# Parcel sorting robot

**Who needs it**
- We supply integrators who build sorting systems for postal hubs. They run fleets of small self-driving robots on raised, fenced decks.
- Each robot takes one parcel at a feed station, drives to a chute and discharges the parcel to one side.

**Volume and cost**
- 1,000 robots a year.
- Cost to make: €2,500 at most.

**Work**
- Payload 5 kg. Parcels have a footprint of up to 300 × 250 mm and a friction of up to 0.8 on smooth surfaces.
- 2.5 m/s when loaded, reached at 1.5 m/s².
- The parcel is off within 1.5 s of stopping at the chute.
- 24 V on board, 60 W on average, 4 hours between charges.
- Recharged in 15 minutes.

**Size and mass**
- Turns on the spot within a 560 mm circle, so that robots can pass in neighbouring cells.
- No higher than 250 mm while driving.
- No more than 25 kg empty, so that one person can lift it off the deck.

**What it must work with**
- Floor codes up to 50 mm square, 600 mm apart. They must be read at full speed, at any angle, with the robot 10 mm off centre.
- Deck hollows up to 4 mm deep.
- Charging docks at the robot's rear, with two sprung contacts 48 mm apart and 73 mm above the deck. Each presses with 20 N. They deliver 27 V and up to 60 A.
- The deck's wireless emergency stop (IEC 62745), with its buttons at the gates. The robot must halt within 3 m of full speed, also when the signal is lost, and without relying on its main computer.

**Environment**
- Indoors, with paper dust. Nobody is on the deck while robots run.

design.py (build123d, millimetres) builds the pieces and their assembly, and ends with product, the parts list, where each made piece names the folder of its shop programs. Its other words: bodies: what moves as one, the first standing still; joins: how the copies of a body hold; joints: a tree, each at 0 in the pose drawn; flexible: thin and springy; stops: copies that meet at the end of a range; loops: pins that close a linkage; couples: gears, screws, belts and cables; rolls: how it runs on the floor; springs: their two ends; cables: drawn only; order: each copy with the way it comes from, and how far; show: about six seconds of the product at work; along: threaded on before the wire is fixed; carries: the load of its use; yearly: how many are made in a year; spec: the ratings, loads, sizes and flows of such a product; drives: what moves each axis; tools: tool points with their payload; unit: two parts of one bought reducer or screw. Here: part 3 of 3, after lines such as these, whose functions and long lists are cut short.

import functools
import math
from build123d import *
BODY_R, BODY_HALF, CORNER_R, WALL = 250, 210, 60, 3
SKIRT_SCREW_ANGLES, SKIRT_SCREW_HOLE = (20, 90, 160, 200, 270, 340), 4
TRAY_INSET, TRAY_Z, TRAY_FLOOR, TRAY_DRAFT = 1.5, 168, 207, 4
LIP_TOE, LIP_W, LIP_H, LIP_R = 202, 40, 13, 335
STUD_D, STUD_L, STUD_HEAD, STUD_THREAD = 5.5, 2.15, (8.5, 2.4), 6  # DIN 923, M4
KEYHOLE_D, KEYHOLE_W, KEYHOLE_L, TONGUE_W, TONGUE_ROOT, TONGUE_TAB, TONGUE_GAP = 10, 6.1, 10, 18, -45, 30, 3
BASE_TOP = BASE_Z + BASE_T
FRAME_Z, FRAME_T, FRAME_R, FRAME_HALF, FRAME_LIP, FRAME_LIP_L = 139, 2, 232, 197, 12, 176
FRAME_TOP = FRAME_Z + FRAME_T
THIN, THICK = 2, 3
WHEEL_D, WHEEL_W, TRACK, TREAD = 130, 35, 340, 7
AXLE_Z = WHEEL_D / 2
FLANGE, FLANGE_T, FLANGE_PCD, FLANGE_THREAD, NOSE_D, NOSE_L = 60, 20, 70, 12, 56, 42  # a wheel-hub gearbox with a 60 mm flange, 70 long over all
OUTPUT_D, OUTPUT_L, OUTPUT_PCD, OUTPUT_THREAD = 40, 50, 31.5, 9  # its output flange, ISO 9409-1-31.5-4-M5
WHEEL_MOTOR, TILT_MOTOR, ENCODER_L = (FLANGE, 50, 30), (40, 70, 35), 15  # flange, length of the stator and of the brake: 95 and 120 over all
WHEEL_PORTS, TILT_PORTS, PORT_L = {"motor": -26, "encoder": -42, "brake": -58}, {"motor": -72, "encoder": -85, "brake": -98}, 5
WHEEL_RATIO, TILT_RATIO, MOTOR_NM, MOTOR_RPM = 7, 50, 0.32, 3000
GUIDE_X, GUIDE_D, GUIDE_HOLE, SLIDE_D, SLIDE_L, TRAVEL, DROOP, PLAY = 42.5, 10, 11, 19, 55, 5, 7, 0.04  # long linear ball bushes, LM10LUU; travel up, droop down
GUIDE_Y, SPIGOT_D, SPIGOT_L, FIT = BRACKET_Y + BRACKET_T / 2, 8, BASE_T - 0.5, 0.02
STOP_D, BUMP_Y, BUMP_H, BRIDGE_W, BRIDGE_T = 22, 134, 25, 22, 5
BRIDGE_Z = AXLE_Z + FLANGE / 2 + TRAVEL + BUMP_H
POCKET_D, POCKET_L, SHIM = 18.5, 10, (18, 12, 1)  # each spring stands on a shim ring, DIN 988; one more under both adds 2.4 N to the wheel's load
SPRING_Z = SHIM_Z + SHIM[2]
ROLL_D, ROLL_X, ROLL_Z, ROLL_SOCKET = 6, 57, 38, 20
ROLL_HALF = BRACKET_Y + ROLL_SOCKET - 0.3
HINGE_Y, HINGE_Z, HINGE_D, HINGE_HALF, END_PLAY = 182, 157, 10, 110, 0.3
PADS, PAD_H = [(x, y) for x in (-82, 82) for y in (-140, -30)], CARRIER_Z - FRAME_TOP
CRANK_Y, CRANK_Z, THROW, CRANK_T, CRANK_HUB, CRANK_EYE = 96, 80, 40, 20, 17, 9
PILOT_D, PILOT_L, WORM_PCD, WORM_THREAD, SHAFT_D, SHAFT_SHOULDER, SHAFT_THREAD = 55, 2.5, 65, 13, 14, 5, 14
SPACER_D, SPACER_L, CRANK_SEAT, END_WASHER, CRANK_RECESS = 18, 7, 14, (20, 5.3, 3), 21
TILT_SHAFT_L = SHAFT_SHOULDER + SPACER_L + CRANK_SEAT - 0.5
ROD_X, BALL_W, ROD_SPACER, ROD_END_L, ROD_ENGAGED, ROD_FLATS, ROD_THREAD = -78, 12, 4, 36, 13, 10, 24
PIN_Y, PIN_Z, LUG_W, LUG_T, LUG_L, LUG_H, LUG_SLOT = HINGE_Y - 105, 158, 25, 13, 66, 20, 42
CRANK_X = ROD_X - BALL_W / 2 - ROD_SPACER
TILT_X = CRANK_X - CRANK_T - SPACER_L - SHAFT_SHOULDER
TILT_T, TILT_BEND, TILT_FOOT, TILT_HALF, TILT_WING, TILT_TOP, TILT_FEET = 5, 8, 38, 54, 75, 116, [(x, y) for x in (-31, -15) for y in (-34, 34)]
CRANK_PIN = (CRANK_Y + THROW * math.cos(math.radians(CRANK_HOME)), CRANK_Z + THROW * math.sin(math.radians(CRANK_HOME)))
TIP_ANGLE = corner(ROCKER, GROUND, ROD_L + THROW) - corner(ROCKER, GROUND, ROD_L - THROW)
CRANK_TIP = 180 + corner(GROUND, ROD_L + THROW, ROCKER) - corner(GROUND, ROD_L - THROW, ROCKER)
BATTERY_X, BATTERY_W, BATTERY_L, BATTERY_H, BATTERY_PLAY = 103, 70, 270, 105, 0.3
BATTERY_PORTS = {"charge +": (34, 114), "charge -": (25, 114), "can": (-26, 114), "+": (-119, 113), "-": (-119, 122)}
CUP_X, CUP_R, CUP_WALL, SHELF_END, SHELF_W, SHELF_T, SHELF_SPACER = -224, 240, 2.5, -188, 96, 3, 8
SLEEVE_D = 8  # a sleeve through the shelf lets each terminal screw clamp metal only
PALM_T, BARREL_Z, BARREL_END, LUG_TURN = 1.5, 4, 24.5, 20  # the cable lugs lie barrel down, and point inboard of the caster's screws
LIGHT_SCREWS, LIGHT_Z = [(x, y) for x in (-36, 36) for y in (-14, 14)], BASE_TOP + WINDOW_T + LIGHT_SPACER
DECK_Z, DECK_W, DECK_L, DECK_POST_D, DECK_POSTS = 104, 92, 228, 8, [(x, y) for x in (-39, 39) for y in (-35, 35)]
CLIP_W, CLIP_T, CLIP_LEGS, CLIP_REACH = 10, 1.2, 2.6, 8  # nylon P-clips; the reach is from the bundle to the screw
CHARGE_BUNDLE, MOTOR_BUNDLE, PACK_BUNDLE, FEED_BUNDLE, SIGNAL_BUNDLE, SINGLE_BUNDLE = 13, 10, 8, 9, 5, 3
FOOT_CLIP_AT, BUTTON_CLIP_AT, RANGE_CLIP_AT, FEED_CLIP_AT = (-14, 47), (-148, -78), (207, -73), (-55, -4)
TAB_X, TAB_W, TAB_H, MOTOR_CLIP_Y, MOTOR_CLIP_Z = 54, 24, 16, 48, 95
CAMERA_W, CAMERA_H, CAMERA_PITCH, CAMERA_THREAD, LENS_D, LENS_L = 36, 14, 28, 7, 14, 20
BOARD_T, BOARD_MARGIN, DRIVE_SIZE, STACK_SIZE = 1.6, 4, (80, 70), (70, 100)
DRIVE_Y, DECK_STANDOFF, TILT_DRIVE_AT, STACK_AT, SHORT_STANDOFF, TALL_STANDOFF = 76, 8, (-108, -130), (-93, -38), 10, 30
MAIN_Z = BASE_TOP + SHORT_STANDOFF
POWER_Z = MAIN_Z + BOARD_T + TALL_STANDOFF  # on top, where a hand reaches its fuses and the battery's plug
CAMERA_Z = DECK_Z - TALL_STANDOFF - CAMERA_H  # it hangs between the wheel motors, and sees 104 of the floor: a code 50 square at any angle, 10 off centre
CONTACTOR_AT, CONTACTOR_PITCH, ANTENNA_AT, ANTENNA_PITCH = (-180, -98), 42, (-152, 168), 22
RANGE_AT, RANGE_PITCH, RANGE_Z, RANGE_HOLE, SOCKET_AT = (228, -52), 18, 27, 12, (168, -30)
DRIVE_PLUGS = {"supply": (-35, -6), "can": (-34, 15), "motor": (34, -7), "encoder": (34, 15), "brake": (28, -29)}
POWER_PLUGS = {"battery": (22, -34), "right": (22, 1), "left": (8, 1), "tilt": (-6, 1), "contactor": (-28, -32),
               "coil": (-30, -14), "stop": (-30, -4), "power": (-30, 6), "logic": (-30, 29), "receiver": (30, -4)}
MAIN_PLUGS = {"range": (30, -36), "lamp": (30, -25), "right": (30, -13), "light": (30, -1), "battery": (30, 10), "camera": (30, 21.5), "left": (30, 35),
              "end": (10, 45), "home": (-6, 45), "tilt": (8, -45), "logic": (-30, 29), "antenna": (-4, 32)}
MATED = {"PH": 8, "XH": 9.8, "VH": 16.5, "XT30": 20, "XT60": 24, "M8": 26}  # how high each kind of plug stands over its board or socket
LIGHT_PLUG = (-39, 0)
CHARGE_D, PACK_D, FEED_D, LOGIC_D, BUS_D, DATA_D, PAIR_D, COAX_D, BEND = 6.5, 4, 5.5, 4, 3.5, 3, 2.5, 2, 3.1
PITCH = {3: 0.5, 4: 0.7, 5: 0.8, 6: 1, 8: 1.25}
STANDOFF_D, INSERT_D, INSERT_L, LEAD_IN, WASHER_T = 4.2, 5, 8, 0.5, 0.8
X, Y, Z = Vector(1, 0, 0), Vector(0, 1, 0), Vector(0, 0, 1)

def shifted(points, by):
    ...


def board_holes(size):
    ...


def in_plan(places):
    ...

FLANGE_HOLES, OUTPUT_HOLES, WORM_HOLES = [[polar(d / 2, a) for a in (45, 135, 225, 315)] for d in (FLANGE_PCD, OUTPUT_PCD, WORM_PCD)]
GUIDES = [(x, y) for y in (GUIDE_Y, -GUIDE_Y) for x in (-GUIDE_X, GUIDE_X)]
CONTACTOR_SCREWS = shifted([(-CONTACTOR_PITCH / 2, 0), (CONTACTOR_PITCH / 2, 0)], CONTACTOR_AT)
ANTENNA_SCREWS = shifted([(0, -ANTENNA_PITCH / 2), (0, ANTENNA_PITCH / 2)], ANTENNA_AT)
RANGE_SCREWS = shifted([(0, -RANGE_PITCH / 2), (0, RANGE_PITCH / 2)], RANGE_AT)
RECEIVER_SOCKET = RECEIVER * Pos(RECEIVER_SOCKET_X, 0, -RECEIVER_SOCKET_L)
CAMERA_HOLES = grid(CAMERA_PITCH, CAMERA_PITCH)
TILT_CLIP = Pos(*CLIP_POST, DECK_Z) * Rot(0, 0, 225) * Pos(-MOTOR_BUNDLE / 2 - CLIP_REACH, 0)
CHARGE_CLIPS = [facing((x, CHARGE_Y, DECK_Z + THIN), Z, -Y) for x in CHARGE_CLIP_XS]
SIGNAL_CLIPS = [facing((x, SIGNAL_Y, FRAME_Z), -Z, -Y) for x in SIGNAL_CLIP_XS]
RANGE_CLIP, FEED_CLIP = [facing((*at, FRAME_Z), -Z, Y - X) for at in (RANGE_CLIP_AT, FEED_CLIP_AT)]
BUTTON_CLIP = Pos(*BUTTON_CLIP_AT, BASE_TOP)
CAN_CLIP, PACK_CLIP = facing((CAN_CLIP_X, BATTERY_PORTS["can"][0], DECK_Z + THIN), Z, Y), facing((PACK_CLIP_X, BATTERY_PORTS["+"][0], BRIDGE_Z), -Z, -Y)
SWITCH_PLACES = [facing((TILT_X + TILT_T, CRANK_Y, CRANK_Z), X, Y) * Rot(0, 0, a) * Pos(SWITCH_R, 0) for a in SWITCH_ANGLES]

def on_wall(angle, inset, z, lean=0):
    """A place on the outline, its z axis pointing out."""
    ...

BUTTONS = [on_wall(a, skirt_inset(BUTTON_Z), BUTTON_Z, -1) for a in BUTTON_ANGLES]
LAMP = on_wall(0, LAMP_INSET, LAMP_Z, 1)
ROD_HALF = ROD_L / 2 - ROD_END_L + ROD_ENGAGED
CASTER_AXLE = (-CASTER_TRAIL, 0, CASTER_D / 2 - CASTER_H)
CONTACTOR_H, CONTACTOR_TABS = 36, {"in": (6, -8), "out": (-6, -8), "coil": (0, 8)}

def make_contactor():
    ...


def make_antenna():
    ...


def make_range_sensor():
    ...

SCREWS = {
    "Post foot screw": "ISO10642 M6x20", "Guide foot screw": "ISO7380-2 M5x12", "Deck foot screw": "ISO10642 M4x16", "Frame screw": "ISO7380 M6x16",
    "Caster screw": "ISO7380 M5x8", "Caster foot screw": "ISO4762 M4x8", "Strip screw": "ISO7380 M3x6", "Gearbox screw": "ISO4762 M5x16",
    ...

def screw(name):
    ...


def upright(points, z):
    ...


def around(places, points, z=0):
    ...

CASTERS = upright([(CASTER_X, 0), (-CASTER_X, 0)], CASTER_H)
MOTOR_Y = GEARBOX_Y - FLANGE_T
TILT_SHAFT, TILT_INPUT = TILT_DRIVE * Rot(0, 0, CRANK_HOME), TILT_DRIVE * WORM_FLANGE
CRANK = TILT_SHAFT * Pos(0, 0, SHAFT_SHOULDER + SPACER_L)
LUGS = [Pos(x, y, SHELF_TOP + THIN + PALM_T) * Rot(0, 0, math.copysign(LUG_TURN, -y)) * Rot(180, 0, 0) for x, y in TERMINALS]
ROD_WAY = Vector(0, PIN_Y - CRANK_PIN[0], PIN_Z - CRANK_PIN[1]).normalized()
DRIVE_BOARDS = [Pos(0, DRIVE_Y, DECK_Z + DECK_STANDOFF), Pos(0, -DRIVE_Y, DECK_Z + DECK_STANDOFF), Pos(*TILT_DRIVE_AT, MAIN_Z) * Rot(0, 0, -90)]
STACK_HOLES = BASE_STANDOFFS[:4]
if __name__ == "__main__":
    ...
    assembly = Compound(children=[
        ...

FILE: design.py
        *[p * screw("Board screw") for p in around(DRIVE_BOARDS, board_holes(DRIVE_SIZE), BOARD_T) + upright(STACK_HOLES, POWER_Z + BOARD_T)],  # Board screw
        Pos(*CONTACTOR_AT, BASE_TOP) * make_contactor(),  # Contactor-1
        *[p * screw("Contactor screw") for p in upright(CONTACTOR_SCREWS, BASE_TOP + THIN)],  # Contactor screw
        Pos(*ANTENNA_AT, BASE_TOP) * Rot(0, 0, 90) * make_antenna(),  # Antenna-1
        *[p * screw("Antenna screw") for p in upright(ANTENNA_SCREWS, BASE_TOP + THIN)],  # Antenna screw
        Pos(*RANGE_AT, BASE_TOP) * make_range_sensor(),  # Range sensor-1
        *[p * screw("Range sensor screw") for p in upright(RANGE_SCREWS, BASE_TOP + 12)],  # Range sensor screw
    ])


def each(name, first, last=None):
    return [f"{name}-{k}" for k in range(first, (last or first) + 1)]


def of(side, **counts):
    """The copies on side 0 (left, front) or 1 (right, rear) of pieces that both sides have."""
    return [copy for name, n in counts.items() for copy in each(name.replace("_", " "), side * n + 1, side * n + n)]


def put(copies, way=Z, travel=250):
    return {"put": [copies] if isinstance(copies, str) else copies, "from": list(way), "travel": travel}


def first(*copies):
    return {"put": list(copies)}


def group(name, steps, way=Z, travel=250):
    return [{"group": name, "steps": steps}, put("@" + name, way, travel)]


def outward(place):
    return Plane(place).z_dir


def thread(d, a, b, male=False, pitch=None, hand="right"):
    return {"male": male, "d": d, "pitch": pitch or PITCH[d], "from": list(a), "to": list(b), **({"hand": hand} if hand == "left" else {})}


def made(name, material, finish, **more):
    return {name: {"folder": name.lower().replace(" ", "_").replace("-", "_"), "material": material, "finish": finish, **more}}


def unit(bought, **parts):
    """A bought unit: each part with its material, finish, grams and threads."""
    return {name.replace("_", " "): {"bought": bought, "material": material, "finish": finish, "grams": grams, **({"threads": threads} if threads else {})}
            for name, (material, finish, grams, *threads) in parts.items()}


def bought_screw(name):
    standard, size = SCREWS[name].split()
    if standard != "ISO7380-2":
        return {"bought": SCREWS[name], "finish": "zinc steel"}
    d, length = map(int, size[1:].split("x"))
    return {"bought": f"flanged button head socket screw {size}, ISO 7380-2, nylon patch", "material": "zinc steel", "finish": "zinc steel",
            "grams": round(0.006 * d * d * (length + 1.5 * d), 1), "threads": [thread(d, (0, 0, 0), (0, 0, -length), True)]}


def loom(d, finish, *corners, start="frame"):
    """A cable through its corners, bent round each at three diameters or more."""
    points = [Vector(c) for c in corners]
    ways = [(b - a).normalized() for a, b in zip(points, points[1:])]
    stops = [(points[0], ways[0])]
    for point, before, after in zip(points[1:], ways, ways[1:]):
        lead = BEND * d * math.tan(math.radians(before.get_angle(after)) / 2)
        stops += [(point - before * lead, before), (point + after * lead, after)]
    stops.append((points[-1], ways[-1]))
    stops = [s for k, s in enumerate(stops) if k == 0 or (s[0] - stops[k - 1][0]).length > 0.5]
    return {"d": d, "finish": finish, "through": [[start if k < 2 else "frame", list(p), list(w)] for k, (p, w) in enumerate(stops)]}


def level(board, plug, d):
    """The lowest corner of a lead that leaves a mated plug straight, and only then bends."""
    return math.ceil(board.position.Z + BOARD_T + MATED[plug] + BEND * d)


def at_height(z, *points):
    return [(x, y, z) for x, y in points]


def out_of(board, at, z):
    """The two corners by which a cable leaves an upright plug and rises to z."""
    pad = (board * Pos(*at, BOARD_T + 0.5)).position
    return pad, Vector(pad.X, pad.Y, z)


def into(board, at, z):
    return out_of(board, at, z)[::-1]


POWER, MAIN, LIGHT = Pos(*STACK_AT, POWER_Z), Pos(*STACK_AT, MAIN_Z), Pos(0, 0, LIGHT_Z)
SIDES, ENDS_NAMED = ("left", "right"), ("front", "rear")
PORT = {name: Vector(BATTERY_X - BATTERY_W / 2 - 4, *at) for name, at in BATTERY_PORTS.items()}
TAB = {name: Vector(*shifted([at], CONTACTOR_AT)[0], BASE_TOP + CONTACTOR_H + 6) for name, at in CONTACTOR_TABS.items()}
STOP_TAIL, POWER_TAIL = [(place * Pos(0, 0, -33)).position for place in BUTTONS]
HOME_LEAD, END_LEAD = [(place * Pos(3, 0, 12)).position for place in SWITCH_PLACES]
PACK_Z, FEED_Z, BUS_Z, PAIR_Z = level(POWER, "XT60", PACK_D), level(POWER, "XT30", FEED_D), level(DRIVE_BOARDS[0], "PH", BUS_D), level(POWER, "PH", PAIR_D)
COIL_Z, RECEIVER_LEAD_Z = level(POWER, "XH", PAIR_D), math.floor(RECEIVER_SOCKET.position.Z - MATED["M8"] - BEND * DATA_D)
CAMERA_LEAD, LAMP_TAIL = Vector(-CAMERA_W / 2 - 4, 0, CAMERA_Z + CAMERA_H / 2), (LAMP * Pos(0, 0, -26)).position
FOOT_LANE = Vector(TILT_X + FOOT_CLIP_AT[0], 0, BASE_TOP + TILT_T + CLIP_T + SIGNAL_BUNDLE / 2)
RISER_X, OVER_DECK, ARCH_Z = -52, DECK_Z + 11, level(DRIVE_BOARDS[0], "XT30", FEED_D)  # leads rise between the board stack and the deck


def in_clip(clip, bundle, *alongs, beside=0, above=0):
    """Corners of a lead on its line through a clip."""
    return [(clip * Pos(beside, along, CLIP_T + bundle / 2 + above)).position for along in alongs]


def charge_lead(k, name, finish, lane):
    """Under the tilt motor, past the tilt bracket, up through both clips on the deck, and into the pack."""
    start, beside = (LUGS[k] * Pos(BARREL_END, 0, BARREL_Z)).position, (-3.2, 3.2)[k]
    knee = start + Plane(LUGS[k]).x_dir * abs(lane - start.Y) / math.sin(math.radians(LUG_TURN))
    return loom(CHARGE_D, finish, start, knee, (-106, lane, start.Z), *in_clip(CHARGE_CLIPS[0], CHARGE_BUNDLE, -17 + 2 * k, beside=beside),
                *in_clip(CHARGE_CLIPS[1], CHARGE_BUNDLE, 10, beside=beside), PORT[name] - X * 10, PORT[name])


def pack_lead(name, finish, above, pin):
    """Through the clip under the right spring bridge to the power board."""
    run = in_clip(PACK_CLIP, PACK_BUNDLE, -30, above=above)[0]
    top, pad = into(POWER, shifted([(0, pin)], POWER_PLUGS["battery"])[0], run.Z)
    return loom(PACK_D, finish, PORT[name], PORT[name] - X * 10, run, (top.X, run.Y, run.Z), top, pad)


def contactor_lead(name, pin, above):
    """Round the end of the tilt motor, and under its leads."""
    pad, top = out_of(POWER, shifted([(0, pin)], POWER_PLUGS["contactor"])[0], PACK_Z + above)
    return loom(PACK_D, "red rubber", pad, top, (top.X, TAB[name].Y, top.Z), TAB[name] + Z * (18 + above), TAB[name])


def button_lead(plug, finish, beside, riser, *start):
    """Along the base through its clip, and up under the tilt motor."""
    run = in_clip(BUTTON_CLIP, SIGNAL_BUNDLE, -38, riser, beside=beside)
    return loom(PAIR_D, finish, *start, *run, (run[1].X, run[1].Y, PAIR_Z), *into(POWER, POWER_PLUGS[plug], PAIR_Z))


def wheel_lead(side, name, d, finish, plug, lies, turn=None, round_by=()):
    """From a sprung motor through a level loop that takes up the travel, up through its clip, and over to its drive."""
    sign, outlet, z = (1, -1)[side], MOTOR_Y + WHEEL_PORTS[name], level(DRIVE_BOARDS[side], plug, d)
    x, y = TAB_X + CLIP_T + MOTOR_BUNDLE / 2 + lies[0], MOTOR_CLIP_Y + lies[1]
    way = [(a, sign * b, c) for a, b, c in (*at_height(AXLE_Z, (FLANGE / 2 + PORT_L, outlet), (turn or x, outlet), (x, y)), (x, y, z))]
    return loom(d, finish, *way, *at_height(z, *round_by), *into(DRIVE_BOARDS[side], DRIVE_PLUGS[name], z), start=f"{SIDES[side]} bracket")


def tilt_lead(name, d, finish, out, beside, above, z):
    """From the tilt motor through the clip on its post, and down into its drive."""
    outlet = (TILT_INPUT * Pos(TILT_MOTOR[0] / 2 + PORT_L, 0, TILT_PORTS[name])).position
    run = in_clip(TILT_CLIP, MOTOR_BUNDLE, -44 - beside / 2, 10, beside=beside, above=above)
    return loom(d, finish, outlet, outlet - X * out, *run, *into(DRIVE_BOARDS[2], DRIVE_PLUGS[name], z))


def drive_feed(side, *way):
    """From the power board to the deck, and in an arch under the drive cover."""
    return loom(FEED_D, "black rubber", *out_of(POWER, POWER_PLUGS[SIDES[side]], OVER_DECK), *way, *into(DRIVE_BOARDS[side], DRIVE_PLUGS["supply"], ARCH_Z))


def from_main(name, d, z, *way, lift=0, plug="PH"):
    """A lead leaves the main board sideways, under the power board, and rises beside it to z."""
    low = level(MAIN, plug, d) + lift
    return [*out_of(MAIN, MAIN_PLUGS[name], low), *at_height(low, *way), (*way[-1], z)]


def over_battery(beside, beyond):
    """The run of a signal lead through its three clips under the upper frame."""
    return in_clip(SIGNAL_CLIPS[0], SIGNAL_BUNDLE, 20 + beside, beside=beside) + in_clip(SIGNAL_CLIPS[-1], SIGNAL_BUNDLE, -beyond, beside=beside)


def over_foot(beside, *ys):
    """The run of a signal lead through both clips on the tilt bracket's foot, where the bracket shields it from the crank."""
    return [FOOT_LANE + (beside, y, 0) for y in ys]


def caster_steps(end):
    rear = [put(each("Shelf nut", 1, 2), -Z), *[put(f"{name}-1", -Y, 20) for name in ("Antistatic strip", "Strip washer", "Strip screw")]] if end else []
    return group(f"{ENDS_NAMED[end]} caster", [first(*of(end, Caster_bracket=1)), put(of(end, Caster_nut=4)), *rear,
                 put(of(end, Caster_plate=1, Caster_fork=1, Caster_wheel=1), -Z), put(of(end, Caster_screw=4), -Z)])


def clip_steps(clips, first_screw, way, nuts=False):
    fixings = [each(part, first_screw, first_screw + len(clips) - 1) for part in ("Clip nut", "Clip washer", "Clip screw")]
    return [put(fixings[0], -way, 15)] * nuts + [put(copies, way) for copies in (clips, *fixings[1:])]


def drive_unit(side):
    out, name = (Y, -Y)[side], SIDES[side]
    return {"group": f"{name} drive unit", "steps": [
        first(*of(side, Wheel_bracket=1)), put(of(side, Ball_bush=2), -Z),
        put(of(side, Wheel_gearbox=1, Wheel_gearbox_output=1, Wheel_motor=1, Wheel_motor_rotor=1), -out), put(of(side, Gearbox_screw=4), out),
        *group(f"{name} tyred wheel", [first(*of(side, Wheel_hub=1)), {"put": of(side, Tyre=1), "in_place": "poured"}], out),
        put(of(side, Wheel_screw=4), out)]}


def bridge_steps(side):
    return group(f"{SIDES[side]} bridge", [first(*of(side, Spring_bridge=1)), put(of(side, Bump_stop=1), -Z), *clip_steps(["Pack lead clip-1"], 15, -Z) * side])


ORDER = [
    first("Base plate-1"), *caster_steps(0), *caster_steps(1), put(each("Caster foot screw", 1, 8)),
    put(each("Guide post", 1, 4)), put(each("Guide foot screw", 1, 4), -Z, 40), put(each("Stop washer", 1, 4)),
    put("Camera window-1"), put(each("Light spacer", 1, 4)), put("Light board-1"), put(each("Light screw", 1, 4)),
    *group("axle", [first("Anti-roll rod-1"), drive_unit(0), put("@left drive unit", Y), drive_unit(1), put("@right drive unit", -Y)]),
    put("Sill-1", Y, 60), put("Sill-2", -Y, 60), put(each("Sill washer", 1, 4)), put(each("Sill screw", 1, 4)),
    put(each("Spring shim", 1, 4)), put(each("Spring", 1, 4)), *bridge_steps(0), *bridge_steps(1), put(each("Bridge screw", 1, 4)),
    put(each("Deck post", 1, 5)), put(each("Deck foot screw", 1, 5), -Z, 40),
    *group("camera deck", [first("Deck-1"), put(each("Deck standoff", 1, 8), -Z), *clip_steps(each("Motor lead clip", 1, 2), 1, X, nuts=True),
                           *clip_steps([*each("Charge lead clip", 1, 2), "Single lead clip-1"], 3, Z, nuts=True),
                           *group("camera and hood", [first("Camera-1"), put(each("Tall standoff", 5, 8)), put("Camera hood-1", -Z)], -Z), put(each("Camera screw", 1, 4))]),
    put(each("Deck screw", 1, 4)),
    put("Battery cradle-1"), put("Battery-1"), *group("strap", [first("Battery strap-1"), put("Battery pad-1", -Z)]), put(each("Strap screw", 1, 4)),
    put(each("Shelf spacer", 1, 2)),
    *group("charging port", [first("Charging block-1"), put(each("Charging contact", 1, 2), -X), put(each("Cable lug", 1, 2)),
                             put(each("Terminal screw", 1, 2)), put(each("Terminal sleeve", 1, 2), -Z), put(each("Terminal nut", 1, 2), -Z)]),
    put(each("Shelf screw", 1, 2)), put(["Contactor-1", "Antenna-1", "Range sensor-1"]),
    put(each("Contactor screw", 1, 2) + each("Antenna screw", 1, 2) + each("Range sensor screw", 1, 2)),
    put(each("Short standoff", 1, 8)), put(["Main board-1", *each("Drive board", 1, 3)]), put(each("Board screw", 1, 12)),
    put(each("Tall standoff", 1, 4)), put("Power board-1"), put(each("Board screw", 13, 16)), *clip_steps(["Signal lead clip-6", "Motor lead clip-3"], 13, Z),
    *group("tilt drive", [
        first("Tilt bracket-1"), *clip_steps(each("Signal lead clip", 4, 5), 11, Z),
        put(["Tilt gearbox-1", "Tilt gearbox output-1", "Tilt motor-1", "Tilt motor rotor-1"], -X), put(each("Tilt gearbox screw", 1, 4), X),
        put("Crank spacer-1", X), put("Crank key-1", Plane(CRANK).x_dir, 80),
        *group("crank and flag", [first("Crank-1"), put("Flag-1", -X), put(each("Flag screw", 1, 2), -X)], X), put("Crank washer-1", X), put("Crank screw-1", X),
        put("Crank set screw-1", -Plane(CRANK).x_dir), *[put(f"Slot switch-{k + 1}", Plane(place).x_dir) for k, place in enumerate(SWITCH_PLACES)],
        put(each("Switch screw", 1, 4), X), put("Rod spacer-1", X),
        *group("rod", [first("Push rod-1"), put("Left-hand rod nut-1", -ROD_WAY), put(["Left-hand rod end-1", "Left-hand rod end ball-1"], -ROD_WAY),
                               put("Rod nut-1", ROD_WAY), put(["Rod end-1", "Rod end ball-1"], ROD_WAY)], X),
        put("Rod pin-1", X)]),
    put(each("Tilt foot screw", 1, 4), -Z, 40), put(each("Post", 1, 4)), put(each("Post foot screw", 1, 4), -Z, 40),
    *group("upper deck", [first("Upper frame-1"), put(each("Shell nut", 1, 8) + each("Frame nut", 1, 8) + each("Cover nut", 1, 2) + each("Receiver nut", 1, 2), -Z),
                          put(each("Rest pad", 1, 4)), put("Shell socket-1"), put("Shell socket nut-1", -Z),
                          *clip_steps([*each("Signal lead clip", 1, 3), "Single lead clip-2", "Feed lead clip-1"], 6, -Z, nuts=True)]),
    put(each("Frame screw", 1, 4)), put("Rod pin-2", X), put("Rod spacer-2", -X), put("Rod lug-1", -X),
    put(["Drive cover-1", "Safety receiver-1"]), put(each("Cover screw", 1, 2) + each("Receiver screw", 1, 2)),
    *group("carrier and hinge", [
        first("Tray carrier-1"), put(each("Hinge arm", 1, 2), -Z), put(each("Carrier screw", 1, 4)), put("Hinge shaft-1", X, 400), put(each("Arm screw", 1, 2)),
        *[step for k, way in ((1, -X), (2, X)) for step in group(f"hinge block {k}", [first(f"Hinge block-{k}"), put(f"Hinge bush-{k}", -way)], way)]]),
    put(each("Block screw", 1, 4)), put(each("Carrier screw", 5, 6)),
    *group("skirt and buttons", [first("Skirt-1"), *[step for name, place in zip(("Stop button", "Button"), BUTTONS) for step in (
        put([f"{name} body-1", f"{name} cap-1"], outward(place), 60), put(f"{name} nut-1", -outward(place), 60))]], -Z, 60),
    *[put(f"Skirt screw-{k}", outward(on_wall(a, 0, 0)), 40) for k, a in enumerate(SKIRT_SCREW_ANGLES, 1)],
    *group("shell and lamp", [first("Shell-1"), put(["Lamp body-1", "Lamp lens-1"], outward(LAMP), 60), put("Lamp nut-1", -outward(LAMP), 60)]),
    put(each("Shell screw", 1, 8)),
    {"group": "tray and studs", "steps": [first("Tray-1"), put(each("Tray insert", 1, 6), -Z), put(each("Tray stud", 1, 6), -Z)]},
    {"put": ["@tray and studs"], "path": [[0, -KEYHOLE_L, 0], [0, 0, 100]]}]

SERVO = "brushless servo motor 24 V 100 W 5.2 A 3000 rpm, {} mm flange, Hall sensors, 2500-line encoder and spring-applied brake 0.32 N m 24 V 7 W"
FACE_THREADS = [thread(5, (x, y, 0), (x, y, -FLANGE_THREAD)) for x, y in FLANGE_HOLES]
OUTPUT_THREADS = [thread(5, (x, y, OUTPUT_L), (x, y, OUTPUT_L - OUTPUT_THREAD)) for x, y in OUTPUT_HOLES]
WORM_THREADS = [thread(6, (x, y, 0), (x, y, -WORM_THREAD)) for x, y in WORM_HOLES]
SHAFT_TAP = thread(5, (0, 0, TILT_SHAFT_L), (0, 0, TILT_SHAFT_L - SHAFT_THREAD))
BUTTON_THREAD, BUTTON_NUT_THREAD = thread(16, (0, 0, 0), (0, 0, -15), True, 1), thread(16, (0, 0, -2), (0, 0, -5), False, 1)
MILLED, STEEL_SHEET, BLACK, GREY = ("aluminium 6061-T6", "aluminium"), ("steel DC01", "zinc steel"), "black plastic", "#4b5256 plastic"
STRONG, BLACKENED = "structural steel S355", ("steel C45", "blackened steel")
ROD_THREADS = [thread(8, (0, 0, s * ROD_HALF), (0, 0, s * (ROD_HALF - ROD_THREAD + 3)), male=True, hand=hand) for s, hand in ((1, "right"), (-1, "left"))]

product = {
    "name": "Parcel sorting robot with tipping tray",
    "yearly": 1000,
    "pieces": {
        **made("Tray", "ABS", GREY), **made("Shell", "PC-ABS", "#d8261e plastic"), **made("Skirt", "ABS", "#42474b plastic"),
        **made("Charging block", "PC V0", BLACK), **made("Charging contact", "copper", "nickel"),
        **made("Base plate", *MILLED), **made("Sill", *MILLED), **made("Post", *MILLED), **made("Upper frame", STRONG, "black paint"),
        **made("Antistatic strip", "rubber NBR", "black rubber"),  # a carbon-filled, conductive compound
        **made("Caster bracket", *STEEL_SHEET), **made("Guide post", "hardened shaft steel", "ground steel"),
        **made("Anti-roll rod", "spring steel", "ground steel"), **made("Stop washer", "rubber NBR", "black rubber"), **made("Spring", "spring steel", "blackened steel"),
        **made("Spring bridge", STRONG, "zinc steel"), **made("Wheel bracket", *MILLED),
        **made("Crank spacer", "stainless steel 303", "stainless steel"), **made("Wheel hub", *MILLED),
        **made("Tyre", "TPU", "#2b2b2b rubber"), **made("Tilt bracket", STRONG, "zinc steel"), **made("Crank", *BLACKENED), **made("Flag", *STEEL_SHEET),
        **made("Push rod", "free-cutting steel 11SMnPb30", "blackened steel", threads=ROD_THREADS), **made("Rod spacer", "stainless steel 303", "stainless steel"),
        **made("Rod lug", *BLACKENED), **made("Hinge block", *MILLED), **made("Hinge shaft", *BLACKENED), **made("Hinge arm", *MILLED),
        **made("Tray carrier", "aluminium 5052-H32", "aluminium"), **made("Battery cradle", "aluminium 5052-H32", "aluminium"), **made("Battery strap", *STEEL_SHEET),
        **made("Battery pad", "foam", "black rubber"), **made("Camera window", "acrylic", "clear"), **made("Deck post", *MILLED),
        **made("Deck", "aluminium 5052-H32", "aluminium"), **made("Drive cover", "aluminium 5052-H32", "aluminium"), **made("Camera hood", "TPE", "black rubber"),
        **{k: v for name in ("Light", "Drive", "Power", "Main") for k, v in made(f"{name} board", "FR4", "green plastic").items()},
        **{name: bought_screw(name) for name in SCREWS},
        **{name: {"bought": size} for name, size in {
            "Shell nut": "CLINCH M4", "Frame nut": "CLINCH M5", "Caster nut": "CLINCH M5", "Shelf nut": "CLINCH M4", "Clip nut": "CLINCH M4", "Cover nut": "CLINCH M4",
            "Receiver nut": "CLINCH M4", "Rod nut": "ISO4035 M8", "Clip washer": "ISO7089 M4", "Sill washer": "ISO7089 M4",
            "Tray insert": f"INSERT M4x{INSERT_L}", "Deck standoff": f"STANDOFF M3x{DECK_STANDOFF}"}.items()},
        **unit(f"planetary wheel-hub gearbox {WHEEL_RATIO}:1, flange output, 500 N radial load, with {SERVO.format(FLANGE)}, 100 J an emergency stop",
               Wheel_gearbox=("steel", "steel", 520, *FACE_THREADS), Wheel_gearbox_output=("steel", "steel", 380, *OUTPUT_THREADS),
               Wheel_motor=("aluminium", "black paint", 730), Wheel_motor_rotor=("steel", "steel", 170)),
        **unit(f"worm gearbox size 030, {TILT_RATIO}:1, keyed shaft {SHAFT_D}, with {SERVO.format(TILT_MOTOR[0])}",
               Tilt_gearbox=("aluminium", "aluminium", 950, *WORM_THREADS), Tilt_gearbox_output=("steel", "steel", 350, SHAFT_TAP),
               Tilt_motor=("aluminium", "black paint", 540), Tilt_motor_rotor=("steel", "steel", 160)),
        **unit("AGV swivel castor, top plate 60 x 60, 50 x 20 polyurethane on sealed ball bearings, preloaded swivel, 40 kg at 12 km/h",
               Caster_plate=("zinc steel", "zinc steel", 86),
               Caster_fork=("zinc steel", "zinc steel", 93), Caster_wheel=("polyurethane", "grey rubber", 50)),
        **unit("panel push button 16 mm, latching, flush, bare cap, normally open contact, 3 A",
               Button_body=("stainless steel 304", "stainless steel", 13.7, BUTTON_THREAD),
               Button_cap=("stainless steel 304", "stainless steel", 2.3), Button_nut=("nickel brass", "nickel", 2.4, BUTTON_NUT_THREAD)),
        **unit("stop push button 16 mm, latching, flush, black cap, normally closed direct-opening contact to IEC 60947-5-1 annex K, 3 A",
               Stop_button_body=("stainless steel 304", "stainless steel", 13.7, BUTTON_THREAD),
               Stop_button_cap=("stainless steel 304", "blackened steel", 2.3), Stop_button_nut=("nickel brass", "nickel", 2.4, BUTTON_NUT_THREAD)),
        **unit("wireless emergency stop receiver, IEC 62745, PL d, built-in antenna, two force-guided relays of 4 A in series, opens in 0.1 s (0.3 s on a lost signal), "
               "keyed M8 socket of 4 poles, 24 V 1.5 W", Safety_receiver=("PC", "yellow plastic", 90)),
        **unit("white LED signal lamp 16 mm, 12 V DC 0.25 W, flush lens", Lamp_body=("nickel brass", "nickel", 20, thread(16, (0, 0, 0), (0, 0, -24), True, 1)),
               Lamp_lens=("PC", "white plastic", 1), Lamp_nut=("nickel brass", "nickel", 2.4, thread(16, (0, 0, 0), (0, 0, 2.5), False, 1))),
        **unit("M8 panel connector, keyed, 3 poles, 3 A", Shell_socket=("nickel brass", "nickel", 8, thread(8, (0, 0, 0), (0, 0, -9), True, 1)),
               Shell_socket_nut=("nickel brass", "nickel", 1, thread(8, (0, 0, 0), (0, 0, 3), False, 1))),
        **{prefix + name.lower() if prefix else name: piece for prefix, hand in (("", "right"), ("Left-hand ", "left")) for name, piece in unit(
            f"female rod end M8, {hand}-hand, bore 8, 10 kN", Rod_end=("zinc steel", "zinc steel", 32.7, thread(8, (0, 0, -ROD_END_L), (0, 0, 16 - ROD_END_L), hand=hand)),
            Rod_end_ball=("bearing steel", "chrome", 10.3)).items()},
        "Left-hand rod nut": {"bought": "thin hexagon nut M8, left-hand, ISO 4035", "material": "zinc steel", "finish": "zinc steel", "grams": 3,
                              "threads": [thread(8, (0, 0, 0), (0, 0, 4), hand="left")]},
        **unit("slotted pan head screw with shoulder M4 x 2, DIN 923, nylon patch", Tray_stud=("zinc steel", "zinc steel", 1.9, thread(4, (0, 0, 0), (0, 0, -STUD_THREAD), True))),
        **unit("shoulder screw 8 x 16, M6, ISO 7379, 12.9", Rod_pin=("alloy steel 12.9", "blackened steel", 13.5, thread(6, (0, 0, -2.6), (0, 0, -11), True))),
        **unit("flanged plain bush 10 x 12 x 15, flange 18, plastic", Hinge_bush=("filled pa6 with solid lubricant", "dark grey plastic", 1)),
        **unit("linear ball bush 10 x 19 x 55, long, 588 N", Ball_bush=("bearing steel", "ground steel", 62)),
        **unit("parallel key DIN6885 A 5 x 5 x 12, steel C45", Crank_key=("steel C45", "steel", 2.1)),
        **unit(f"thick shaft-end washer M5, {END_WASHER[0]} x {END_WASHER[2]}, hardened steel", Crank_washer=("steel C45", "blackened steel", 6.9)),
        **unit("shim ring {1} x {0} x {2}, steel, DIN 988".format(*SHIM), Spring_shim=("steel strip, cold rolled", "steel", 1.1)),
        **unit("large or penny washer ISO7093 M3, 9 x 0.8, zinc steel", Strip_washer=("zinc steel", "zinc steel", 0.35)),
        **unit("serrated flange nut M5, class 8, zinc plated, DIN 6923", Terminal_nut=("zinc steel", "zinc steel", 2.1, thread(5, (0, 0, 0), (0, 0, 5)))),
        **unit(f"brass round spacer M5 x {SHELF_T}, plain, outside {SLEEVE_D}", Terminal_sleeve=("brass", "brass", 0.7)),
        **{name: {"bought": f"nylon P-clip {d} mm, 10 wide, M4, black", "material": "PA6", "finish": BLACK, "grams": grams, "flexible": True}
           for name, d, grams in (("Charge lead clip", CHARGE_BUNDLE, 1), ("Motor lead clip", MOTOR_BUNDLE, 0.85), ("Pack lead clip", PACK_BUNDLE, 0.75),
                                  ("Feed lead clip", FEED_BUNDLE, 0.8), ("Signal lead clip", SIGNAL_BUNDLE, 0.6), ("Single lead clip", SINGLE_BUNDLE, 0.5))},
        **unit(f"rubber stop buffer 20 x {PAD_H}, M5 stud", Rest_pad=("rubber", "black rubber", 14, thread(5, (0, 0, 0), (0, 0, -6), True))),
        **unit(f"rubber stop buffer 15 x {BUMP_H}, M4 stud", Bump_stop=("rubber", "black rubber", 6, thread(4, (0, 0, 0), (0, 0, -6), True))),
        **unit("lithium titanate battery pack 24 V 10 Ah with fuse, protection board, thermistor, switched 60 A charge inlet and CAN port", Battery=("ABS", "#1f4e8c plastic", 4000)),
        **unit("copper cable lug 10 mm2, M5", Cable_lug=("copper", "tin", 5)),
        **unit("aluminium round spacer M4 x 8, plain, outside 8", Shelf_spacer=("aluminium", "aluminium", 0.8)),
        **unit("round spacer M3 x 3, bore 3.2, outside 6, nylon", Light_spacer=("PA6", "white plastic", 0.1)),
        **{k: v for name, length in (("Short_standoff", SHORT_STANDOFF), ("Tall_standoff", TALL_STANDOFF)) for k, v in unit(
            f"male-female hexagon standoff M3 x {length} + 6, 5.5 across flats, brass",
            **{name: ("brass", "brass", length / 4.5, thread(3, (0, 0, -0.75), (0, 0, -6), True), thread(3, (0, 0, length), (0, 0, length - 6)))}).items()},
        **unit("global-shutter code-reading camera, 120 frames a second, with M12 wide-angle lens of 105 degrees, 5 V 1.5 W",
               Camera=("aluminium", "black paint", 45, *[thread(3, (x, y, CAMERA_H), (x, y, CAMERA_H - CAMERA_THREAD)) for x, y in CAMERA_HOLES])),
        **unit("DC contactor 40 A, coil 24 V 2 W", Contactor=("PA6", BLACK, 75)),
        **unit("stub antenna 2.4 GHz on a flange", Antenna=("ABS", BLACK, 15)),
        **unit("infrared time-of-flight range sensor, 8 x 8 zones over 45 degrees, 4 m, 5 V 0.3 W", Range_sensor=("ABS", BLACK, 6)),
        **unit("slotted optical switch, 5 mm slot, 5 V 0.1 W", Slot_switch=("PBT", BLACK, 4)),
    },
    "bodies": {
        "frame": [],
        **{f"{name} bracket": of(side, Wheel_bracket=1, Ball_bush=2, Spring_shim=2, Wheel_gearbox=1, Wheel_motor=1, Gearbox_screw=4) for side, name in enumerate(SIDES)},
        **{f"{name} wheel": of(side, Wheel_hub=1, Tyre=1, Wheel_screw=4, Wheel_gearbox_output=1) for side, name in enumerate(SIDES)},
        **{f"{name} rotor": of(side, Wheel_motor_rotor=1) for side, name in enumerate(SIDES)},
        **{f"{name} fork": of(end, Caster_fork=1) for end, name in enumerate(ENDS_NAMED)},
        **{f"{name} caster wheel": of(end, Caster_wheel=1) for end, name in enumerate(ENDS_NAMED)},
        "crank": of(0, Crank=1, Crank_spacer=1, Crank_key=1, Crank_washer=1, Crank_screw=1, Crank_set_screw=1, Tilt_gearbox_output=1, Flag=1, Flag_screw=2,
                    Rod_spacer=1, Rod_pin=1) + ["Left-hand rod end ball-1"],
        "tilt rotor": ["Tilt motor rotor-1"],
        "rod": of(0, Push_rod=1, Rod_end=1, Rod_nut=1) + ["Left-hand rod end-1", "Left-hand rod nut-1"],
        "tray": of(0, Tray=1, Tray_insert=6, Tray_stud=6, Tray_carrier=1, Carrier_screw=6, Hinge_arm=2, Arm_screw=2, Hinge_shaft=1, Rod_lug=1, Rod_end_ball=1)
                + of(1, Rod_spacer=1, Rod_pin=1),
        "stop button": ["Stop button cap-1"], "power button": ["Button cap-1"],
    },
    # Screws that clamp metal on metal, but for the terminals', are set with medium threadlocker, which has no join of its own
    # No threadlocker comes near plastics: there the screws have a dry nylon patch. The flanged M4 of the shell, the receiver and the charging block take 0.5 N m (12 MPa
    #   under the head), the M3 of the skirt and the window 0.15 N m.
    "joins": [
        # Clinch nuts and standoffs are self-clinching, and the bushes are sold oversize; all are drawn at the size of their holes
        *[[nut, "Upper frame-1", "press"] for nut in each("Shell nut", 1, 8) + each("Frame nut", 1, 8) + each("Clip nut", 6, 10) + each("Cover nut", 1, 2)
          + each("Receiver nut", 1, 2)],
        *[[nut, "Deck-1", "press"] for nut in each("Deck standoff", 1, 8) + each("Clip nut", 1, 5)],
        *[[nut, "Caster bracket-2", "press"] for nut in each("Shelf nut", 1, 2)],
        *[[insert, "Tray-1", "press"] for insert in each("Tray insert", 1, 6)],  # knurled, and melted in
        *[[arm, "Hinge shaft-1", "clamp"] for arm in each("Hinge arm", 1, 2)],
        *[[copy, f"{seat}-{side + 1}", "press"] for side in (0, 1) for seat, copies in {
            "Caster bracket": of(side, Caster_nut=4), "Hinge block": of(side, Hinge_bush=1)}.items() for copy in copies],
        *[[bush, f"Wheel bracket-{side + 1}", "glue"] for side in (0, 1) for bush in of(side, Ball_bush=2)],  # retaining compound, against the shoulder of the bore
        *[[f"Tyre-{k}", f"Wheel hub-{k}", "overmould"] for k in (1, 2)],
        *[[f"Stop washer-{k}", f"Guide post-{k}", "press"] for k in (1, 2, 3, 4)],
        ["Crank key-1", "Tilt gearbox output-1", "press"], ["Camera hood-1", "Camera-1", "press"], ["Battery pad-1", "Battery strap-1", "glue"],
        ["Tray-1", "Tray carrier-1", "snap"],
    ],

    "joints": [
        *[joint for name, y in zip(SIDES, (1, -1)) for joint in (
            {"name": f"{name} springing", "type": "slide", "on": "frame", "moves": f"{name} bracket", "at": [0, y * GUIDE_Y, AXLE_Z], "axis": Z,
             "range": [-DROOP, TRAVEL]},
            {"name": f"{name} wheel", "type": "hinge", "on": f"{name} bracket", "moves": f"{name} wheel", "at": [0, y * TRACK / 2, AXLE_Z], "axis": Y},
            {"name": f"{name} rotor", "type": "hinge", "on": f"{name} bracket", "moves": f"{name} rotor", "at": [0, y * MOTOR_Y, AXLE_Z], "axis": Y})],
        *[joint for name, place in zip(ENDS_NAMED, CASTERS) for joint in (
            {"name": f"{name} swivel", "type": "hinge", "on": "frame", "moves": f"{name} fork", "at": place.position, "axis": Z},
            {"name": f"{name} caster wheel", "type": "hinge", "on": f"{name} fork", "moves": f"{name} caster wheel", "at": place.position + CASTER_AXLE, "axis": Y})],
        {"name": "crank", "type": "hinge", "on": "frame", "moves": "crank", "at": [CRANK_X, CRANK_Y, CRANK_Z], "axis": X},
        {"name": "tilt rotor", "type": "hinge", "on": "frame", "moves": "tilt rotor", "at": TILT_INPUT.position, "axis": Y},
        {"name": "rod", "type": "hinge", "on": "crank", "moves": "rod", "at": [ROD_X, *CRANK_PIN], "axis": X},  # both ends are ball joints
        {"name": "tray tilt", "type": "hinge", "on": "frame", "moves": "tray", "at": [0, HINGE_Y, HINGE_Z], "axis": -X, "range": [0, round(TIP_ANGLE, 1)]},
        *[{"name": name, "type": "slide", "on": "frame", "moves": name, "at": place.position, "axis": -outward(place), "range": [0, 2.5]}
          for name, place in zip(("stop button", "power button"), BUTTONS)],
    ],
    "loops": [{"between": ["rod", "tray"], "at": [ROD_X, PIN_Y, PIN_Z], "axis": X}],
    "stops": [stop for side, name in enumerate(SIDES) for stop in (
        {"joint": f"{name} springing", "at": TRAVEL, "between": of(side, Wheel_gearbox=1, Bump_stop=1)},
        {"joint": f"{name} springing", "at": -DROOP, "between": [f"Wheel bracket-{side + 1}", f"Stop washer-{2 * side + 1}"]})],
    "couples": [*[{"follows": f"{name} rotor", "drive": f"{name} wheel", "ratio": WHEEL_RATIO, "between": of(side, Wheel_motor_rotor=1, Wheel_gearbox_output=1), "unit": True}
                  for side, name in enumerate(SIDES)],
                {"follows": "tilt rotor", "drive": "crank", "ratio": TILT_RATIO, "between": ["Tilt motor rotor-1", "Tilt gearbox output-1"], "unit": True}],
    "springs": [*[{"copy": f"Spring-{k + 1}", "from": ["frame", [x, y, BRIDGE_Z]], "to": [f"{SIDES[y < 0]} bracket", [x, y, SPRING_Z]]} for k, (x, y) in enumerate(GUIDES)],
                {"copy": "Anti-roll rod-1", "from": ["left bracket", [ROLL_X, ROLL_HALF, ROLL_Z]], "to": ["right bracket", [ROLL_X, -ROLL_HALF, ROLL_Z]]}],
    "drives": [*[{"joint": f"{name} wheel", "by": of(side, Wheel_motor=1, Wheel_motor_rotor=1), "rated": round(0.95 * MOTOR_NM * WHEEL_RATIO, 1), "peak": 4,
                  "speed": round(6 * MOTOR_RPM / WHEEL_RATIO), "brake": True} for side, name in enumerate(SIDES)],
               {"joint": "crank", "by": ["Tilt motor-1", "Tilt motor rotor-1"], "rated": round(0.6 * MOTOR_NM * TILT_RATIO, 1), "peak": 18,
                "speed": 6 * MOTOR_RPM / TILT_RATIO, "brake": True}],
    "tools": [{"on": "Tray-1", "at": [0, 0, TRAY_FLOOR], "payload_kg": 5}],
    "carries": [{"on": ["Tray-1"], "newtons": 50}],
    "rolls": {"along": X, "wheels": [["left wheel", "Tyre-1"], ["right wheel", "Tyre-2"], ["front caster wheel", "Caster wheel-1"], ["rear caster wheel", "Caster wheel-2"]]},
    # Rails. 24 V, 25 A: battery, fuse F1 on the power board and contactor (all on XT60 plugs), then a 10 A fuse for each of three drive boards of 5.5 A rated
    #   and 10 A peak (4 N m at a wheel).
    #   24 V standby, 2 A: fuse F5 and the power button feed the two converters, the safety receiver and, in the CAN leads, each drive's logic, gate drivers and encoder.
    #   24 V RUN, 0.5 A: from standby through the safety receiver's relays (J10 of the power board), the stop button (J7) and a transistor that the main board's
    #   watchdog holds on; it pulls in the contactor and frees the drives.
    #   12 V, 0.5 A: ring light and lamp, switched on the main board. 5 V, 1.5 A: main board, camera and sensors.
    #   Charging, 27 V, 60 A: the rear contacts go straight to the pack's own switched inlet.
    # Each motor, its encoder and its brake go to J2, J4 and J5 of their drive board, whose J3 is its CAN lead. Slot switches, range sensor, camera, antenna
    #   and the pack's CAN port go to the main board. There are no fans.
    # Emergency stop: latching red mushroom buttons on yellow (ISO 13850) stand at the deck's gates and feed stations, and on the pendant of whoever
    #   goes in; they and their transmitter serve the whole fleet, and belong to the deck. The safety receiver holds its relays shut only while it hears that
    #   transmitter's release, so a mushroom, an open gate, a lost signal or a pulled plug drops RUN without the main board or the server. It closes again only on
    #   a reset at the gate. The black button in the skirt keeps one robot stopped for service.
    # Each drive lifts its own brake (0.3 A). A stop (safety receiver, button, lost radio or CAN, hung main board) drops RUN and opens the contactor. The wheel drives,
    #   whose logic stays on, then brake with their motors at 2.5 m/s2 and let the brakes fall at 0.6 m/s, with 2.5 J each. 28 kg halt from the capped 2.5 m/s in 1.3 m,
    #   or 1.5 m with the watchdog's 0.1 s. Only if all power or a drive itself fails does a brake fall at speed, at 2.9 m/s at most: 59 J of the 100 J that it bears.
    #   The tilt brake falls at once, and holds the tray anywhere: 16 N m at the crank, against 5.3 N m with 5 kg.
    #   After a stop the main board waits for the server's reset. Braking current returns to the pack, by a diode if the contactor is open; should the pack
    #   refuse it, each drive shorts its windings at 30 V.
    # The tray shuts under power, so the robot works on a fenced deck only. On the closing stroke its drive holds a load back with its full torque, but pushes
    #   with 3 N m at most; it slows for the last 45 degrees, and opens again if it stalls: 60 to 120 N at the rim.
    # Battery, charging and contactor leads are single wires; each other lead holds all the cores of its part. Each leaves its plug straight, but no plug is drawn
    "cables": [
        charge_lead(0, "charge +", "red rubber", 11), charge_lead(1, "charge -", "black rubber", 3),
        pack_lead("+", "red rubber", 2, -3.6), pack_lead("-", "black rubber", -2, 3.6), contactor_lead("in", -3.6, 0), contactor_lead("out", 3.6, 6),
        loom(PAIR_D, "blue rubber", *out_of(POWER, POWER_PLUGS["coil"], COIL_Z), *at_height(COIL_Z, (-146, -82), (TAB["coil"].X, TAB["coil"].Y)), TAB["coil"]),
        button_lead("stop", "yellow rubber", -1.2, 16, STOP_TAIL, STOP_TAIL - outward(BUTTONS[0]) * 9),
        button_lead("power", "grey rubber", 1.2, 26, POWER_TAIL, POWER_TAIL - outward(BUTTONS[1]) * 5),
        loom(LOGIC_D, "grey rubber", *from_main("logic", LOGIC_D, level(POWER, "PH", LOGIC_D), (-133, -32)), *into(POWER, POWER_PLUGS["logic"], level(POWER, "PH", LOGIC_D))),
        drive_feed(0, *in_clip(FEED_CLIP, FEED_BUNDLE, -11, 26, beside=-1.7), (-35, 44, ARCH_Z)), drive_feed(1, (-35, -33, OVER_DECK), (-35, -33, ARCH_Z)),
        loom(FEED_D, "black rubber", *out_of(POWER, POWER_PLUGS["tilt"], FEED_Z), *into(DRIVE_BOARDS[2], DRIVE_PLUGS["supply"], FEED_Z)),
        *[wheel_lead(side, "motor", FEED_D, "orange rubber", "VH", (2.2, 0)) for side in (0, 1)],
        *[wheel_lead(side, "encoder", BUS_D, "green rubber", "PH", (-2.6, 1.8)) for side in (0, 1)],
        *[wheel_lead(side, "brake", PAIR_D, "blue rubber", "PH", (-2.6, -1.9), 41, [(18, -47)] * side) for side in (0, 1)],
        tilt_lead("motor", FEED_D, "orange rubber", 23, 2.2, 0, 95), tilt_lead("encoder", BUS_D, "green rubber", 15.5, -2.5, 2, 85),
        tilt_lead("brake", PAIR_D, "blue rubber", 8, -2.6, -2.4, 70),
        loom(BUS_D, "violet rubber", *from_main("left", BUS_D, 72, (-77, 18)), *in_clip(FEED_CLIP, FEED_BUNDLE, -20, 18, beside=2.7), (-43, 70, BUS_Z),
             *into(DRIVE_BOARDS[0], DRIVE_PLUGS["can"], BUS_Z)),
        loom(BUS_D, "violet rubber", *from_main("right", BUS_D, BUS_Z, (RISER_X, -74), lift=4), *into(DRIVE_BOARDS[1], DRIVE_PLUGS["can"], BUS_Z)),
        loom(BUS_D, "violet rubber", *out_of(MAIN, MAIN_PLUGS["tilt"], level(MAIN, "PH", BUS_D)), *at_height(level(MAIN, "PH", BUS_D), (-71, -102), (-71, -118), (-93, -118)),
             *into(DRIVE_BOARDS[2], DRIVE_PLUGS["can"], level(MAIN, "PH", BUS_D))),
        loom(DATA_D, "violet rubber", *from_main("battery", DATA_D, OVER_DECK, (RISER_X, -12), plug="XH"), *in_clip(CAN_CLIP, SINGLE_BUNDLE, 11, -8), PORT["can"] - X * 60, PORT["can"]),
        loom(DATA_D, "grey rubber", *out_of(MAIN, MAIN_PLUGS["camera"], level(MAIN, "PH", DATA_D)), (RISER_X, CAMERA_LEAD.Y, level(MAIN, "PH", DATA_D)),
             CAMERA_LEAD - X * 18, CAMERA_LEAD),
        loom(PAIR_D, "grey rubber", *out_of(MAIN, MAIN_PLUGS["light"], level(MAIN, "PH", PAIR_D)), (-51, -30, level(MAIN, "PH", PAIR_D)), (-44, -18, level(LIGHT, "PH", PAIR_D)),
             *into(LIGHT, LIGHT_PLUG, level(LIGHT, "PH", PAIR_D))),
        loom(PAIR_D, "grey rubber", *from_main("end", PAIR_D, END_LEAD.Z, (END_LEAD.X + 9, END_LEAD.Y)), END_LEAD),
        loom(PAIR_D, "grey rubber", HOME_LEAD, HOME_LEAD + X * 9, (HOME_LEAD.X + 9, HOME_LEAD.Y, 50), *over_foot(1.2, HOME_LEAD.Y, 33), (-112, 27, 49), *into(MAIN, MAIN_PLUGS["home"], 49)),
        loom(COAX_D, "black rubber", (ANTENNA_AT[0] + 7, ANTENNA_AT[1], FOOT_LANE.Z), *over_foot(-1.3, ANTENNA_AT[1], 28), (-116, 17, 47), *into(MAIN, MAIN_PLUGS["antenna"], 47)),
        loom(PAIR_D, "grey rubber", *from_main("range", PAIR_D, 130, (-49, -80), (-55, -101)), *over_battery(1.2, 14), *in_clip(RANGE_CLIP, SINGLE_BUNDLE, -12),
             (*RANGE_AT, FRAME_Z - CLIP_T - SINGLE_BUNDLE / 2), (*RANGE_AT, BASE_TOP + 12)),
        loom(PAIR_D, "white rubber", *from_main("lamp", PAIR_D, 130, (-43, -68), (-51, -98)), *over_battery(-1.2, 11), (166, -88, 118), (*SOCKET_AT, 118), (*SOCKET_AT, FRAME_TOP - 9)),
        loom(PAIR_D, "white rubber", LAMP_TAIL, LAMP_TAIL - X * 16, (186, -15, 165), (*SOCKET_AT, 165), (*SOCKET_AT, FRAME_TOP + 14)),
        loom(DATA_D, "yellow rubber", *out_of(POWER, POWER_PLUGS["receiver"], RECEIVER_LEAD_Z), *at_height(RECEIVER_LEAD_Z, *in_plan([RECEIVER_SOCKET])), RECEIVER_SOCKET.position),
    ],
    "order": ORDER,
    "show": [{"light": True, "seconds": 0.3}, {"move": {"roll": 600}, "seconds": 1.6}, {"move": {"crank": round(CRANK_TIP)}, "seconds": 1.2},
             {"move": {"crank": 360}, "seconds": 1.3}, {"move": {"roll": 0}, "seconds": 1.6}],
    "spec": {"size": [2 * BODY_R, 2 * BODY_HALF, TRAY_FLOOR + LIP_H], "grams": 20000,
             "volts": 24, "watts": 60, "run_hours": 4},
}
